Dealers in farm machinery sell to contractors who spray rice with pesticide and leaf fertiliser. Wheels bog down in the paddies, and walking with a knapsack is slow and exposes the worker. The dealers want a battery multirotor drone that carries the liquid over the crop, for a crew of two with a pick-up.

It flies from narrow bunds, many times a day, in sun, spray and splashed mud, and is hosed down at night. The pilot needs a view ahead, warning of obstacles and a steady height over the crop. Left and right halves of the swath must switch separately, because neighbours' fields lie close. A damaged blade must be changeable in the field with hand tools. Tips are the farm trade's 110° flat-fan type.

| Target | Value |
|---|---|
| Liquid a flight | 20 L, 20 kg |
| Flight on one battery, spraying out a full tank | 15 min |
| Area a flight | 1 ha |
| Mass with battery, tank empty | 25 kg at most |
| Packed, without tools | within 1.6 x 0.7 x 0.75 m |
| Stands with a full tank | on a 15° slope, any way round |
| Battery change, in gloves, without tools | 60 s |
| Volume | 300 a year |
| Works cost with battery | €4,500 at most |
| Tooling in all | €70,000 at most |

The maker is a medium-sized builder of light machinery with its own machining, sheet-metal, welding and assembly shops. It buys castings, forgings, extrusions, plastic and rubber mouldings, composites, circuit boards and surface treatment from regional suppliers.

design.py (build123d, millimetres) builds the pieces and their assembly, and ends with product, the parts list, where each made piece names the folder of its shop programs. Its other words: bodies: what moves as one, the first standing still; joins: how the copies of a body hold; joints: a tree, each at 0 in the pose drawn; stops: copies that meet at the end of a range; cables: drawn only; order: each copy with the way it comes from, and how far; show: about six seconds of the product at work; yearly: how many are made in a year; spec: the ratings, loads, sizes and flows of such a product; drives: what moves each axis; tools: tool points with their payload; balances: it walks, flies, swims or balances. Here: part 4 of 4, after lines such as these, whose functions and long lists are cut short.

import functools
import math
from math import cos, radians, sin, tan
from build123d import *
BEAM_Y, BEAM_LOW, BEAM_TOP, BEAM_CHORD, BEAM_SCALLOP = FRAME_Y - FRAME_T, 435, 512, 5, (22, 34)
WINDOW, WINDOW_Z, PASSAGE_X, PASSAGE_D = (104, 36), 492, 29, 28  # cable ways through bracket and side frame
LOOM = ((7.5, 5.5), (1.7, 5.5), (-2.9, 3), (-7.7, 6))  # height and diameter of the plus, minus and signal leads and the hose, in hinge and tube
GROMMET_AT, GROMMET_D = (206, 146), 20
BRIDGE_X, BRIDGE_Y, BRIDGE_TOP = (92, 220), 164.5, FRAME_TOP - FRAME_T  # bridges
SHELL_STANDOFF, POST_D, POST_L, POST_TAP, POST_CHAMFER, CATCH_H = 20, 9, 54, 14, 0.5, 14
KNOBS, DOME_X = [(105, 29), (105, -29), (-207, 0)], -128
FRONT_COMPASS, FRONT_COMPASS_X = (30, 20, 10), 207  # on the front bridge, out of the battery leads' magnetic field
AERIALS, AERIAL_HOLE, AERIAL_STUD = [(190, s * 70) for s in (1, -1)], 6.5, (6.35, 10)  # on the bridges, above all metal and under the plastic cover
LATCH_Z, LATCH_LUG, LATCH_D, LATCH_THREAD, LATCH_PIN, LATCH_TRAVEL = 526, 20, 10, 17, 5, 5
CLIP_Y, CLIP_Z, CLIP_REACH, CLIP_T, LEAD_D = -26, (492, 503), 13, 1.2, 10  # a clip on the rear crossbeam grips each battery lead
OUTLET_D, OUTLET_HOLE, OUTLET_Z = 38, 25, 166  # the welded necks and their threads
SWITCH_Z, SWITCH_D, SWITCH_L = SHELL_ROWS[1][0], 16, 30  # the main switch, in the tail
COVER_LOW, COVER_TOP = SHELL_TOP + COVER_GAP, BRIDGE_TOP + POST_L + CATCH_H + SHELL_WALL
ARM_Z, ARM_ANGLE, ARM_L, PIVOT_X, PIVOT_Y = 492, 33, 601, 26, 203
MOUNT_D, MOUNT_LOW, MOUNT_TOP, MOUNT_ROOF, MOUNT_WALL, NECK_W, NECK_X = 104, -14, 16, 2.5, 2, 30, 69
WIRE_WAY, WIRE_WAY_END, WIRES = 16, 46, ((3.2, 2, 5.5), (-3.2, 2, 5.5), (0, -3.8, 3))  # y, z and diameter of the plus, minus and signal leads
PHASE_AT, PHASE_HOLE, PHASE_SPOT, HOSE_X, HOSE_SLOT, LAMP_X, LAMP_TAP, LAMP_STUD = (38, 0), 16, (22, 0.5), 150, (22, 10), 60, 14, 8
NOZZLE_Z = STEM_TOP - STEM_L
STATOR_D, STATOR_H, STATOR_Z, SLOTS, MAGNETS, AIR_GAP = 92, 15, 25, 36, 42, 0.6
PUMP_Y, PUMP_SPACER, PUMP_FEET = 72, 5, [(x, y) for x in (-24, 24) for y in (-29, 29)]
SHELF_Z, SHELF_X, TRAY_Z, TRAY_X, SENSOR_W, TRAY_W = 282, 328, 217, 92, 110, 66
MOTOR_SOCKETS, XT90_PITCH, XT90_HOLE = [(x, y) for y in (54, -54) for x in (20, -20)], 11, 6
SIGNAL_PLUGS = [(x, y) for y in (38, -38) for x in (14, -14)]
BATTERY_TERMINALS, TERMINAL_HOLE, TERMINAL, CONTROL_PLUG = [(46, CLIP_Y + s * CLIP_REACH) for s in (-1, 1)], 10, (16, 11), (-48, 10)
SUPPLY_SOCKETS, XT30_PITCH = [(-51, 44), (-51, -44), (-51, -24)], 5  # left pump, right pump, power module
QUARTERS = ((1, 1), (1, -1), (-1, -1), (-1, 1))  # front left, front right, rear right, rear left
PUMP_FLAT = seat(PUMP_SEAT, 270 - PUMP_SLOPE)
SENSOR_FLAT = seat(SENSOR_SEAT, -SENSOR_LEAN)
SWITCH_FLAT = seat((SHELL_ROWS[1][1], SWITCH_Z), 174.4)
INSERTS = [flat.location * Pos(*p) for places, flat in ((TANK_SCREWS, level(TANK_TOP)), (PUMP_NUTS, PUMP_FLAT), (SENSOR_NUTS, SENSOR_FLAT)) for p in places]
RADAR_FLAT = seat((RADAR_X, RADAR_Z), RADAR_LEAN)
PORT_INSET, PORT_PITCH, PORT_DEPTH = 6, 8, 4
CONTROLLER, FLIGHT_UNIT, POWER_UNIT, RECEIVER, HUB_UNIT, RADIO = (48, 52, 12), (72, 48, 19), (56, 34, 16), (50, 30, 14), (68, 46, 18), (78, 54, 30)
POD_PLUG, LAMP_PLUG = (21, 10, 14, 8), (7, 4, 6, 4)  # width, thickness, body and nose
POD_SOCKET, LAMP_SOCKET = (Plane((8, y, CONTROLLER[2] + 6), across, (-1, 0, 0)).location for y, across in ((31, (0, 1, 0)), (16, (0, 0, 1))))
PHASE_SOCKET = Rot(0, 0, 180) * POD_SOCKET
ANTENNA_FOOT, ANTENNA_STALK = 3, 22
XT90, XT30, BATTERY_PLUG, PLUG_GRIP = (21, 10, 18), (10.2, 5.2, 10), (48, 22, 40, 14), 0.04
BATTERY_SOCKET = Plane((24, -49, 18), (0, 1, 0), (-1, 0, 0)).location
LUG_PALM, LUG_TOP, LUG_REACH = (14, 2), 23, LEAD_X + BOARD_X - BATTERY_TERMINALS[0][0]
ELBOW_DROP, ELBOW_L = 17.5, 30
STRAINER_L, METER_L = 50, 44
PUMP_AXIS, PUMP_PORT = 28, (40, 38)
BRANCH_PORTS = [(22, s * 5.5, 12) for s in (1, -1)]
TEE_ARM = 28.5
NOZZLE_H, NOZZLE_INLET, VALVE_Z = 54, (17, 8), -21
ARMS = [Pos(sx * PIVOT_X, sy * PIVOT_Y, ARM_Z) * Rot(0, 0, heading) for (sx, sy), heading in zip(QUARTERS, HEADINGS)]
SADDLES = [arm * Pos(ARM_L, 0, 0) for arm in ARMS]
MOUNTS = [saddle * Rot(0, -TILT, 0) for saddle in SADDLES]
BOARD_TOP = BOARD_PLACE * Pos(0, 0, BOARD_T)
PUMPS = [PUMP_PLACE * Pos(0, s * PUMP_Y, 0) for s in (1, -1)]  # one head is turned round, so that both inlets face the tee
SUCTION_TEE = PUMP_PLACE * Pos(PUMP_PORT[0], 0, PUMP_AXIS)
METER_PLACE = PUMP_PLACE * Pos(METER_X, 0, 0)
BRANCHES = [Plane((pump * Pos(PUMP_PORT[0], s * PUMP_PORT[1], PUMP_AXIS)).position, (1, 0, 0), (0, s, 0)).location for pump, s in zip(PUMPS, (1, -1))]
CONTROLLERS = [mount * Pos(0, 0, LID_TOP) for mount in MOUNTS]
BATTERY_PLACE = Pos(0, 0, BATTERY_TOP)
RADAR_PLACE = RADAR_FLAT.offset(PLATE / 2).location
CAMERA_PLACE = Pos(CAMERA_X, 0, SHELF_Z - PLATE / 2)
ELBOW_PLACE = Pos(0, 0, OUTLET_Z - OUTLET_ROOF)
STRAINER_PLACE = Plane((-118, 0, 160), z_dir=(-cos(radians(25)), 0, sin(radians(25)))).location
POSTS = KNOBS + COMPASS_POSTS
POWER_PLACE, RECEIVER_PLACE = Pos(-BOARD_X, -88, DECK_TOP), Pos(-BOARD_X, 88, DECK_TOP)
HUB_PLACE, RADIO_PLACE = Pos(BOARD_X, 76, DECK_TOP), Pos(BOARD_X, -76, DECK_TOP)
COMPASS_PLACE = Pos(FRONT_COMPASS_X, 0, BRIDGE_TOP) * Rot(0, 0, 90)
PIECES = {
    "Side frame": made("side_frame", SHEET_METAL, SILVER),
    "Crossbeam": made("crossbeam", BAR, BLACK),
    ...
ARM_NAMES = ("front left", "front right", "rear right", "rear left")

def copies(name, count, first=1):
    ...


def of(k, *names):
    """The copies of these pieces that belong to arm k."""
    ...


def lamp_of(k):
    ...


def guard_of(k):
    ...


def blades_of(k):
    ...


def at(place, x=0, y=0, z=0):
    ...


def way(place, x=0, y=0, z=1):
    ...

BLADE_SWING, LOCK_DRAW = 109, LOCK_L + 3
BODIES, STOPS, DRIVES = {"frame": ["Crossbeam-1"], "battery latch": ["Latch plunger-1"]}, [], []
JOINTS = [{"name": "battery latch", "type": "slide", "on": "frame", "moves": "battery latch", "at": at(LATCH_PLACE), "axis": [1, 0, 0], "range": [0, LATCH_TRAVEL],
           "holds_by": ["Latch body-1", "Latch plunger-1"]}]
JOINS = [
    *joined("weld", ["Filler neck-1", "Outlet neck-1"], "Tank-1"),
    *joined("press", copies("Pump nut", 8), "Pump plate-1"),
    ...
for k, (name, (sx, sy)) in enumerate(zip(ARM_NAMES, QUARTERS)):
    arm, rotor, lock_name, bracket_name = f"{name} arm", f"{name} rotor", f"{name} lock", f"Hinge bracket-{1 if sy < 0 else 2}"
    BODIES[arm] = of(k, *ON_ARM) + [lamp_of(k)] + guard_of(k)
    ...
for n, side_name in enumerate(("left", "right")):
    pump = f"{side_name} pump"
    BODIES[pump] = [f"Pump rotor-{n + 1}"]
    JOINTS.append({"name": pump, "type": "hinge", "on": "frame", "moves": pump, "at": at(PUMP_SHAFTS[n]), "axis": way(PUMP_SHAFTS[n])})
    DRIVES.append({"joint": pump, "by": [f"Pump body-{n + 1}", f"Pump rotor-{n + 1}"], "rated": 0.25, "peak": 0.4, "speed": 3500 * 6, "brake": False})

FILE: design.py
# ---- Order of assembly

ABOVE, BELOW, FORE, AFT = [0, 0, 1], [0, 0, -1], [1, 0, 0], [-1, 0, 0]


def put(names, direction=None, travel=30, **more):
    return {"put": [names] if isinstance(names, str) else names, **({"from": direction, "travel": travel} if direction else {}), **more}


def group(name, *steps):
    return {"group": name, "steps": list(steps)}


def arm_steps(k):
    """Builds arm k with its motor and nozzle, and pins it in its bracket."""
    name, up, down, out = ARM_NAMES[k], way(MOUNTS[k]), way(MOUNTS[k], z=-1), way(ARMS[k], 1, 0, 0)
    outer, inner, bushes, rivets = (of(k, n) for n in ("Bearing outer ring", "Bearing inner ring", "Pivot bush", "Tube rivet"))
    return [
        group(f"{name} bell", put(of(k, "Motor bell")), put(of(k, "Motor shaft"), up, 50), put(of(k, "Motor rotor"), down),
              put(of(k, "Bearing wave washer"), down, 40), put(of(k, "Bell shim"), down, 40)),
        group(f"{name} motor", put(of(k, "Motor base")), put([outer[0], inner[0]], down), put([outer[1], inner[1]], up),
              put(of(k, "Motor stator"), up), put(f"@{name} bell", up, 50), put(of(k, "Shaft washer"), down), put(of(k, "Shaft screw, thread lock"), down)),
        group(f"{name} controller", put(of(k, "Controller cover")), put(of(k, "Controller gasket"), up), put(of(k, "Speed controller"), up),
              put(of(k, "Controller screw, thread lock"), up), put(of(k, "Stem adapter"), down), put(of(k, "Adapter screw, thread lock"), down),
              put(of(k, "Controller plug", "Lamp plug"), way(MOUNTS[k], -1, 0, 0), 15), put(of(k, "Phase plug"), way(MOUNTS[k], 1, 0, 0), 15)),
        group(f"{name} nozzle", put(of(k, "Nozzle stem")), put(of(k, "Nozzle body", "Nozzle tip", "Nozzle cap"), down), put(of(k, "Nozzle screw"), way(MOUNTS[k], 1, 0, 0))),
        group(f"{name} cap", put(of(k, "Clamp cap")), put(of(k, "Clamp pin"), ABOVE, 10)),
        group(f"{name} tube", put(of(k, "Arm root")), put(bushes[0], ABOVE), put(bushes[1], BELOW), put(of(k, "Lock liner"), ABOVE, 50),
              put(of(k, "Arm tube"), out, 50), put(rivets[0], ABOVE), put(rivets[1], BELOW), put(of(k, "Hose grommet"), BELOW, 10)),
        group(f"{name} arm", put(of(k, "Motor mount")), put(of(k, "Wire seal"), way(ARMS[k], -1, 0, 0), 60), put(of(k, "Phase grommet"), up, 10), put(f"@{name} motor", up),
              put(of(k, "Motor screw, thread lock"), down, 40), put(lamp_of(k), down),
              put(f"@{name} controller", down), *[put(g, down, 90) for g in guard_of(k)], put(of(k, "Cover screw, thread lock"), down),
              put(f"@{name} nozzle", down), put(of(k, "Stem set screw, thread lock"), way(MOUNTS[k], 1, 0, 0)),
              put(f"@{name} tube", way(ARMS[k], -1, 0, 0), 60), put(f"@{name} cap", ABOVE), put(of(k, "Clamp screw, thread lock"), ABOVE)),
        put(f"@{name} arm", out, 110), put(of(k, "Pivot shim"), ABOVE), put(of(k, "Pivot screw"), ABOVE, 80), put(of(k, "Pivot washer"), BELOW, 15),
        put(of(k, "Pivot lock nut"), BELOW, 15), put(of(k, "Lock pin", "Lock pin handle"), ABOVE, LOCK_DRAW),
    ]


def propeller_steps(k):
    name, up, blades = ARM_NAMES[k], way(MOUNTS[k]), blades_of(k)
    return [*(group(f"bushed {blade}", put(blade), put(bush, up)) for blade, bush in zip(blades, of(k, "Blade bush"))),
            group(f"{name} propeller", put(of(k, "Propeller hub")), put(of(k, "Blade wave washer"), up), put(of(k, "Blade shim"), up),
                  *(put(f"@bushed {blade}", up) for blade in blades), put(of(k, "Blade washer"), up), put(of(k, "Hub plate"), up), put(of(k, "Blade bolt, thread lock"), up)),
            put(f"@{name} propeller", up), put(of(k, "Hub screw, thread lock"), up, 40)]


def side_steps(n):
    """Side frame and hinge bracket, right (0) or left (1)."""
    out = [0, 2 * n - 1, 0]
    posts = [f"Stop post-{k + 1}" for k, (sx, sy) in enumerate(QUARTERS) if sy == out[1]]
    return [group(f"side {n + 1}", put(f"Side frame-{n + 1}"), put([f"Wall nut-{2 - n}", f"Wall nut-{3 + n}"], BELOW), put(copies("Passage seal", 2, 2 * n + 1), out, 10)),
            put(f"@side {n + 1}", out, 70), group(f"bracket {n + 1}", put(f"Hinge bracket-{n + 1}"), put(posts, ABOVE, 70)), put(f"@bracket {n + 1}", out),
            put(copies("Bracket screw, thread lock", 4, 4 * n + 1), out)]


def bridge_steps(n):
    """The front (0) or rear (1) bridge, with its posts."""
    posts = [k + 1 for k, (x, y) in enumerate(POSTS) if (x < 0) == n]
    return [group(f"bridge {n + 1}", put(f"Bridge-{n + 1}"), put(copies("Bridge nut", 4, 4 * n + 1), BELOW), put(copies("Shell standoff", 4, 4 * n + 1), ABOVE),
                  put(copies("Standoff screw, thread lock", 4, 4 * n + 1), BELOW), put([f"Post-{k}" for k in posts], ABOVE), put([f"Post screw, thread lock-{k}" for k in posts], BELOW),
                  put(copies("Radio antenna", 2, 2 * n + 1), ABOVE), put(copies("Antenna nut", 2, 2 * n + 1), BELOW)),
            put(f"@bridge {n + 1}", [1 - 2 * n, 0, 0], 150), put(copies("Bridge screw, thread lock", 4, 4 * n + 1) + copies("Wall screw, thread lock", 2, 2 * n + 1), ABOVE)]


TO_PUMPS, TO_SENSORS, TO_RADAR = list(PUMP_FLAT.z_dir), list(SENSOR_FLAT.z_dir), list(RADAR_FLAT.z_dir)
ORDER = [
    put("Crossbeam-1"), put("Battery rail-1", AFT), put(copies("Rail screw, thread lock", 2), AFT), put(["Latch body-1", "Latch plunger-1"], FORE),
    group("rear beam", put("Crossbeam-2"), put("Battery rail-2", FORE), put(copies("Rail screw, thread lock", 2, 3), FORE)),
    put("@rear beam", AFT), put(copies("Battery pad", 2), ABOVE), *side_steps(0), *side_steps(1), put(copies("Grommet", 3), ABOVE, 10),
    group("front deck", put("Deck-1"), put(copies("Deck nut", 8), ABOVE)),
    group("rear deck", put("Deck-2"), put(copies("Deck nut", 8, 9) + copies("Board standoff", 4), ABOVE), put(copies("Board screw, thread lock", 4), BELOW)),
    put("@front deck", path=[[0, 0, 3], [150, 0, 0]]), put("@rear deck", path=[[0, 0, 3], [-150, 0, 0]]),
    put(copies("Leg socket", 4), BELOW), put(copies("Socket screw, thread lock", 16), BELOW),
    put(["Bus hub-1", "Radio unit-1"], ABOVE, 90), *bridge_steps(0), put("Front compass-1", ABOVE),
    group("tank", put(["Tank-1", *copies("Tank insert", len(INSERTS))]), put("Filler neck-1", ABOVE), put("Outlet neck-1", BELOW),
          put("Outlet cap-1", BELOW), put("Outlet elbow-1", BELOW)),
    put("@tank", BELOW, 200), put(copies("Tank washer", 8), ABOVE, 170), put(copies("Tank screw, thread lock", 8), ABOVE, 170),
    group("board", put("Distribution board-1"), put(copies("Motor socket", 4) + copies("Supply socket", 3) + copies("Power terminal", 2) + ["Current sensor-1"], ABOVE), put("Flight controller-1", ABOVE)),
    put("@board", ABOVE, 90), put(copies("Board screw, thread lock", 4, 5), ABOVE), put(["Power module-1", "Receiver-1"], ABOVE, 90),
    group("pumps", put("Suction tee-1"), *[put([f"Pump body-{n}", f"Pump rotor-{n}"], [0, s, 0]) for n, s in ((1, 1), (2, -1))],
          put("Branch elbow-1", [0, 1, 0]), put("Branch elbow-2", [0, -1, 0]), put("Flow meter-1", list(-PUMP_FLAT.x_dir), 80)),
    group("pump plate", put("Pump plate-1"), put(copies("Pump nut", 8), [-v for v in TO_PUMPS]), put("@pumps", TO_PUMPS),
          put(copies("Pump screw, thread lock", 8), TO_PUMPS, 15), put(copies("Meter screw, thread lock", 2), [-v for v in TO_PUMPS])),
    put(copies("Pump spacer", 4), TO_PUMPS), put("@pump plate", TO_PUMPS), put(copies("Tank washer", 4, 12), TO_PUMPS, 40),
    put(copies("Pump plate screw, thread lock", 4), TO_PUMPS, 40), put("Strainer-1", TO_PUMPS),
    group("radar hanger", put("Radar hanger-1"), put(copies("Sensor nut", 2, 3), BELOW)),
    group("sensor bracket", put("Sensor bracket-1"), put(copies("Sensor nut", 2), ABOVE), put(["Terrain radar-1", "@radar hanger"], BELOW),
          put(copies("Sensor screw, thread lock", 6), ABOVE)),
    put("@sensor bracket", path=[[3, 0, 0], [0, 0, -150]]), put(copies("Tank washer", 3, 9), TO_SENSORS), put(copies("Tank screw, thread lock", 3, 9), TO_SENSORS),
    put(["Camera-1", *copies("Camera lamp", 2)], [1, 0, 0], 70), put(copies("Sensor screw, thread lock", 2, 7), BELOW, 50),
    put("Forward radar-1", TO_RADAR), put(copies("Sensor screw, thread lock", 4, 9), [-v for v in TO_RADAR], 12),
    *[step for k in range(4) for step in arm_steps(k)],
    put(copies("Motor plug", 4) + copies("Supply plug", 3) + copies("Cable lug", 2), ABOVE), put(copies("Terminal screw, thread lock", 2), ABOVE),
    put(copies("Lead clip", 2), AFT), put(copies("Clip screw, thread lock", 2), AFT),
    *bridge_steps(1), put(["Satellite antenna-1", *copies("Cover receptacle", 3)], ABOVE), put(copies("Compass screw, nylon patch", 2), ABOVE),
    *[step for n in (0, 1) for step in (group(f"skid {n + 1}", put(f"Skid-{n + 1}"), put(copies("Skid sleeve", 2, 2 * n + 1), along=f"Skid-{n + 1}")),
                                        put(f"@skid {n + 1}", BELOW, 120),
                                        put(copies("Leg locating screw, thread lock", 2, 2 * n + 1) + copies("Leg clamp screw, thread lock", 2, 2 * n + 1), [0, 2 * n - 1, 0]))],
    group("shell", put("Waist shell-1"), put(copies("Notch seal", 2), BELOW, 100), put(["Cover seal-1", "Filler grommet-1"], ABOVE), put("Main switch-1", list(SWITCH_FLAT.z_dir), 40),
          put("Switch nut-1", list(-SWITCH_FLAT.z_dir), 40)),
    put("@shell", ABOVE, 190), put(copies("Shell washer", 8), ABOVE), put(copies("Shell screw, nylon patch", 8), ABOVE), put("Filler cap-1", ABOVE, 40),
    put("Battery-1", ABOVE, 230, aside={"Latch plunger-1": [LATCH_TRAVEL, 0, 0]}), put("Battery plug-1", path=[[-16, 0, 0], [0, 0, 60]]),
    group("cover", put("Top cover-1"), put("Dome-1", ABOVE)), put(copies("Knob retainer", 3), ABOVE), put("@cover", ABOVE, 90),
    *[put(f"Cover knob-{n}", ABOVE, turn={"at": [x, y, COVER_TOP], "axis": ABOVE, "angle": 90}) for n, (x, y) in enumerate(KNOBS, 1)],
    *[step for k in range(4) for step in propeller_steps(k)],
]


# ---- Wiring and plumbing
# Rails
#   51.8 V; in hover 135 A with a full tank and 52 A empty, 280 A for seconds: battery, its electronic main switch, 400 A anti-spark plug, two 25 mm2
#   silicone leads, clipped to the crossbeam and bolted to M8 terminals on the distribution board, whose copper bears 330 A.
#   The button in the tail works the battery's main switch through the plug's signal pins: it cuts all drives with the cover shut.
#   12 V 5 A and 5 V 3 A: power module, fed from the board through a 5 A fuse and an XT30 plug.
# Drives
#   Each rotor, 34 A in hover and 80 A at most: speed controller in its motor mount; two 10 AWG leads with an XT90 plug at each end and a signal lead
#   from the board, through the hinge and the tube; three 12 AWG phase leads from the stator, sealed in their grommet with silicone, and a 12 V lead
#   from its lamp, each with a keyed plug. The controllers read the rotor's position from the windings. No brakes, no encoders.
#   At the hinge, leads and hose share a braided sleeve, which is left off
#   A rotor lifts 105 N at 3200 rpm and 4.3 N m (hover with a full tank), and 180 N at 4200 rpm and 7.4 N m.
#   Each pump: its own driver, 2.5 A; a lead from an XT30 plug behind a 5 A fuse, and a speed lead from the flight controller.
# Control
#   Flight controller, 5 V from the power module: a ribbon to the board carries the four motor signals and serves the current sensor; leads to the receiver, the satellite antenna,
#   the flow meter and the bus hub. The transmitter's disarm command stops the drives; a lost signal or a low battery stops the pumps and lands the
#   machine. A fence holds it inside the mapped field, and the summed current is capped at 280 A.
#   Receiver and radio each have two antennas on coaxial leads.
#   Bus hub, 12 V from the power module: camera, forward radar, terrain radar, the tank's empty sensor, the front compass, and the radio with its fan.
#   The front compass gives the heading in flight; the one in the dome only checks it before the motors start.
# Spray
#   Outlet, strainer, flow meter, tee, two pumps; from each pump's branch elbow two unbroken hoses to the nozzles of its side. Every joint lies
#   outside the shell and below the electronics. The strainer hangs in its hose, the tee between the pumps' inlets.

def cable(d, finish, *corners, on="frame", widest=10):
    """A run through corners, each rounded as widely as its legs allow, up to widest diameters. (body, point) puts a corner on another body."""
    bodies, points = zip(*((c[0], Vector(c[1])) if isinstance(c[0], str) else (on, Vector(c)) for c in corners))
    legs = [b - a for a, b in zip(points, points[1:])]
    ways = [leg.normalized() for leg in legs]
    turns = [0, *(tan(radians(a.get_angle(b)) / 2) for a, b in zip(ways, ways[1:])), 0]
    room = [leg.length / (a + b + 1e-9) for leg, a, b in zip(legs, turns, turns[1:])]
    through = [(bodies[0], points[0], ways[0])]
    for k in range(1, len(legs)):
        reach = min(room[k - 1], room[k], widest * d) * turns[k]
        through += [(bodies[k], points[k] - ways[k - 1] * reach, ways[k - 1]), (bodies[k], points[k] + ways[k] * reach, ways[k])]
    through.append((bodies[-1], points[-1], ways[-1]))
    kept = [a for a, b in zip(through, through[1:]) if (a[1] - b[1]).length > 1] + through[-1:]
    return {"d": d, "finish": finish, "through": [[body, [round(v, 2) for v in point], [round(v, 3) for v in heading]] for body, point, heading in kept]}


def port(place, size, end, row=0):
    """A socket in a module's top."""
    return at(place, end * (size[0] / 2 - PORT_INSET), row * PORT_PITCH, size[2] - PORT_DEPTH)


def over(point, z):
    return point[0], point[1], z


def patch(d, start, end, z, *via):
    """A lead from one upright socket to another, at height z."""
    return cable(d, SHEATH, start, over(start, z), *(over(p, z) for p in via), over(end, z), end)


def climb(s, dx, dy):
    """Up a rear leg's scoop to its grommet."""
    return [(x + dx, s * (y + dy), z) for x, y, z in ((-199, 124, 300), (-201, 128, 366), (-GROMMET_AT[0], GROMMET_AT[1], 408))]


def arm_cables(k):
    (sx, sy), arm, mount = QUARTERS[k], f"{ARM_NAMES[k]} arm", MOUNTS[k]
    inboard, row = -sx * sy, 2 * (sy < 0) + (sx < 0)
    supply, phases, lamp = (CONTROLLERS[k] * socket * Pos(0, 0, size[2]) for socket, size in ((POD_SOCKET, POD_PLUG), (PHASE_SOCKET, POD_PLUG), (LAMP_SOCKET, LAMP_PLUG)))

    def hinge(w):
        return [(sx * PASSAGE_X, sy * 190, ARM_Z + w), *((arm, at(ARMS[k], x, inboard * 8.5, w)) for x in (23, 380))]

    def lead(n, finish, end, pole):
        (w, d), (y, z, _) = LOOM[n], WIRES[n]
        lane = [(end[0], sy * 92), (-88, sy * 124), (PASSAGE_X, sy * 124)] if sx > 0 else [(end[0], sy * 100), (-125, sy * 141), (-PASSAGE_X, sy * 141)]
        return cable(d, finish, end, *(over(p, ARM_Z + w) for p in [end, *lane]), *hinge(w), *((arm, at(SADDLES[k], x, y, z)) for x in (-110, -39 - y / 2)),
                     (arm, at(supply, pole, 0, 11 + pole / 4)), (arm, at(supply, pole)), widest=4)

    def phase(pole, x, y, sag):
        top = Vector(*PHASE_AT) + (x, y)
        return cable(4.5, SHEATH, at(phases, pole), at(phases, pole, 0, 9 + pole / 2), *(at(mount, top.X, top.Y, z) for z in (2.4 - sag, STATOR_Z - 3)), on=arm, widest=3.1)

    poles = [at(BOARD_TOP * Pos(*MOTOR_SOCKETS[row]), s * XT90_PITCH / 2, 0, 1.5 * XT90[2]) for s in (1, -1)]
    outlet, rise, w = at(BRANCHES[sy < 0], *BRANCH_PORTS[sx * sy > 0]), climb(sy, -3.1 * sx, 0), LOOM[3][0]
    lane = [(-194, sy * 110, 462), (-88, sy * 110, 462), (-10, sy * 124, ARM_Z + w), (PASSAGE_X, sy * 124, ARM_Z + w)] if sx > 0 else \
           [(-186, sy * 116, 470), (-140, sy * 120, 470), (-90, sy * 141, ARM_Z + w), (-PASSAGE_X, sy * 141, ARM_Z + w)]
    return [
        lead(0, "#b01818 rubber", poles[0], XT90_PITCH / 2), lead(1, SHEATH, poles[1], -XT90_PITCH / 2), lead(2, SHEATH, at(BOARD_TOP, *SIGNAL_PLUGS[row], 5), 0),
        cable(6, HOSE, outlet, (rise[0][0], *outlet[1:]), *rise[1:], over(rise[-1], lane[0][2]), *lane, (sx * PASSAGE_X, sy * BEAM_Y, ARM_Z + w), *hinge(w),
              *((arm, at(SADDLES[k], x, y, z)) for x, y, z in ((-HOSE_X - 45, 0, -8.5), (-HOSE_X - 16, 0, -8.5), (-HOSE_X + 42, 0, -50))),
              (arm, at(mount, 0, NOZZLE_INLET[0], -64)), (arm, at(mount, 0, NOZZLE_INLET[0], NOZZLE_Z + NOZZLE_INLET[1] - 8))),
        phase(6, 1.8, -2, 1), phase(0, 1.8, 2.6, 3.6), phase(-6, -2.3, 0.5, 1),
        cable(1.6, SHEATH, *(at(mount, *p) for p in ((-LAMP_X, -3, MOUNT_LOW + LAMP_STUD), (-LAMP_X + 2, -3, -1), (-40, -6, -1))), at(lamp, z=10), at(lamp), on=arm),
    ]


def rear_cable(d, s, dx, dy, z, end, *start):
    """From the pump plate through a rear grommet, and at height z to an upright socket."""
    rise = climb(s, dx, dy)
    return cable(d, SHEATH, *start, *rise, over(rise[-1], z), over(end, z), end)

def pump_cables(n):
    s, pump = 1 - 2 * n, PUMPS[n]
    plug, speed = at(BOARD_TOP, *SUPPLY_SOCKETS[n], 1.5 * XT30[2]), port(BOARD_TOP, FLIGHT_UNIT, -1, 2 * s)
    return [rear_cable(5, s, 0, 4.8, 484, plug, *(at(pump, 6, s * y, PUMP_AXIS) for y in (22, 62))),
            rear_cable(2, s, -4, 4.5, 488, speed, *(at(pump, 12, s * y, PUMP_AXIS) for y in (22, 62)))]


def aerial_cable(x, y, end):
    foot = BRIDGE_TOP - AERIAL_STUD[1]
    return cable(1.8, SHEATH, (x, y, foot), (x, y, foot - 8), over(end, end[2] + 12), end)


def sensor_cable(d, row, dx, dy, *start):
    """Up the front left leg's scoop and through its grommet to the bus hub."""
    x, y, end = GROMMET_AT[0] + dx, GROMMET_AT[1] + dy, port(HUB_PLACE, HUB_UNIT, 1, row)
    return cable(d, SHEATH, *start, (198 + dx, 127 + dy, 290), (204 + dx, 132 + dy, 372), (x, y, 408), (x, y, 470), over(end, 470), end)


def battery_cable(s, finish):
    """From the plug's back over the pack's edge, and down through its clip to its lug."""
    end = at(BOARD_TOP * Pos(*BATTERY_TERMINALS[s > 0]), LUG_REACH, 0, TERMINAL[1] + LUG_TOP)
    return cable(LEAD_D, finish, at(PLUG_BACK, 12 * s), at(PLUG_BACK, 12 * s, 0, 10), over(end, PLUG_BACK.position.Z), end, widest=3.05)


SHEATH, HOSE = "black rubber", "#b8823c plastic"
ANTENNA_PORT, PLUG_BACK = port(BOARD_TOP, FLIGHT_UNIT, 1, 1), BATTERY_PLACE * BATTERY_SOCKET * Pos(0, 0, BATTERY_PLUG[2])
CABLES = [
    battery_cable(1, "#b01818 rubber"), battery_cable(-1, SHEATH),
    *(run for k in range(4) for run in arm_cables(k)),
    *(run for n in (0, 1) for run in pump_cables(n)),
    cable(12, HOSE, at(ELBOW_PLACE, -12, 0, -ELBOW_DROP), at(STRAINER_PLACE, z=(ELBOW_PLACE.position.Z - ELBOW_DROP - STRAINER_PLACE.position.Z) / way(STRAINER_PLACE)[2]),
          at(STRAINER_PLACE, z=STRAINER_L + 16), at(METER_PLACE, -METER_L / 2 - 12, 0, PUMP_AXIS), at(METER_PLACE, -METER_L / 2, 0, PUMP_AXIS)),
    cable(12, HOSE, at(METER_PLACE, METER_L / 2 - 10, 0, PUMP_AXIS), at(SUCTION_TEE, 16 - TEE_ARM)),
    *(cable(12, HOSE, at(SUCTION_TEE, 0, s * (TEE_ARM - 16)), at(SUCTION_TEE, 0, s * (PUMP_Y - PUMP_PORT[1] + 16))) for s in (1, -1)),
    rear_cable(2, 1, 4, 4.5, 479, port(BOARD_TOP, FLIGHT_UNIT, 1, 2), *(at(METER_PLACE, 0, y, z) for y, z in ((0, PUMP_AXIS + 13), (0, 56), (134, 56)))),
    cable(3, SHEATH, at(SWITCH_FLAT.location, z=-SWITCH_L), at(SWITCH_FLAT.location, z=-SWITCH_L - 14), (-236, 0, 494), (-110, 0, 494), (-86, CLIP_Y, 494),
          (-86, CLIP_Y, PLUG_BACK.position.Z), at(PLUG_BACK, z=10), at(PLUG_BACK)),
    *(aerial_cable(x, y, port(RADIO_PLACE, RADIO, 1, -(y < 0))) for x, y in AERIALS),
    *(aerial_cable(-x, y, port(RECEIVER_PLACE, RECEIVER, -1 if y > 0 else 1, -1)) for x, y in AERIALS),
    patch(4, at(BOARD_TOP, *SUPPLY_SOCKETS[2], 1.5 * XT30[2]), port(POWER_PLACE, POWER_UNIT, -1, 0.5), 486),
    patch(3, port(POWER_PLACE, POWER_UNIT, -1, -0.5), port(BOARD_TOP, FLIGHT_UNIT, -1, -1), 480),
    patch(2, port(BOARD_TOP, FLIGHT_UNIT, -1), at(BOARD_TOP, *CONTROL_PLUG, 5), 474),
    patch(2, port(RECEIVER_PLACE, RECEIVER, -1), port(BOARD_TOP, FLIGHT_UNIT, -1, 1), 476),
    patch(3, port(BOARD_TOP, FLIGHT_UNIT, 1), port(HUB_PLACE, HUB_UNIT, -1, 2), 478, (-110, 100), (90, 100)),
    patch(3, port(POWER_PLACE, POWER_UNIT, 1, -0.5), port(HUB_PLACE, HUB_UNIT, -1, -2), 478, (-90, -100), (90, -100)),
    patch(3, port(RADIO_PLACE, RADIO, 1, 1), port(HUB_PLACE, HUB_UNIT, 1, -2), 480),
    cable(3, SHEATH, (DOME_X - 16, 16, BRIDGE_TOP + POST_L + ANTENNA_STALK + 1), (DOME_X - 16, 16, 490), over(ANTENNA_PORT, 478), ANTENNA_PORT),
    sensor_cable(3, 2, 2, 2, at(CAMERA_PLACE, 0, 51, -16), at(CAMERA_PLACE, 0, 100, -16), (222, 130, 268)),
    sensor_cable(3, 1, 2, -2, at(RADAR_PLACE, 6, 31, 10), at(RADAR_PLACE, 6, 70, 10), (214, 124, 246)),
    sensor_cable(3, 0, -2, -2, (190, 39, TRAY_Z - 14), (190, 112, TRAY_Z - 14)),
    sensor_cable(2.5, -1, -2, 2, (24, 0, OUTLET_Z + 2), (45, 0, OUTLET_Z + 2), (85, 25, 150), (140, 60, 168), (184, 112, 206)),
    patch(2, port(COMPASS_PLACE, FRONT_COMPASS, 1), port(HUB_PLACE, HUB_UNIT, -1, -1), 530),
]

ROTOR_NAMES, PUMP_NAMES = [f"{name} rotor" for name in ARM_NAMES], ["left pump", "right pump"]

product = {
    "name": "Four-rotor crop spraying drone, 20 L",
    "yearly": 300,
    "pieces": PIECES,
    "bodies": BODIES,
    "joins": JOINS,
    "joints": JOINTS,
    "stops": STOPS,
    "drives": DRIVES,
    "tools": [{"on": "Tank-1", "at": [30, 0, 320], "payload_kg": 20}],
    "balances": True,  # it flies
    "cables": CABLES,
    "order": ORDER,
    "show": [{"move": {name: 180 for name in ROTOR_NAMES}, "seconds": 1},
             {"move": {name: 900 for name in ROTOR_NAMES}, "seconds": 1.5, "steady": True},
             {"move": {**{name: 3600 for name in ROTOR_NAMES}, **{name: 2880 for name in PUMP_NAMES}}, "seconds": 3.5, "steady": True}],
    # Watts are the mean while a tank is sprayed out. A tank in 8 minutes and 7 more minutes empty take 940 Wh, and leave a quarter of the charge.
    "spec": {"grams": 20000, "volts": 51.8, "watts": 4700, "run_hours": 0.25, "use": "aircraft, outdoor, wet", "rpm": 3200,
             "flows": [{"of": "water", "bar": 3.5, "in": at(MOUNTS[0], 0, NOZZLE_INLET[0], NOZZLE_Z + NOZZLE_INLET[1] - 2), "out": at(MOUNTS[0], z=NOZZLE_Z - NOZZLE_H - 11), "bore": 1}]},
}
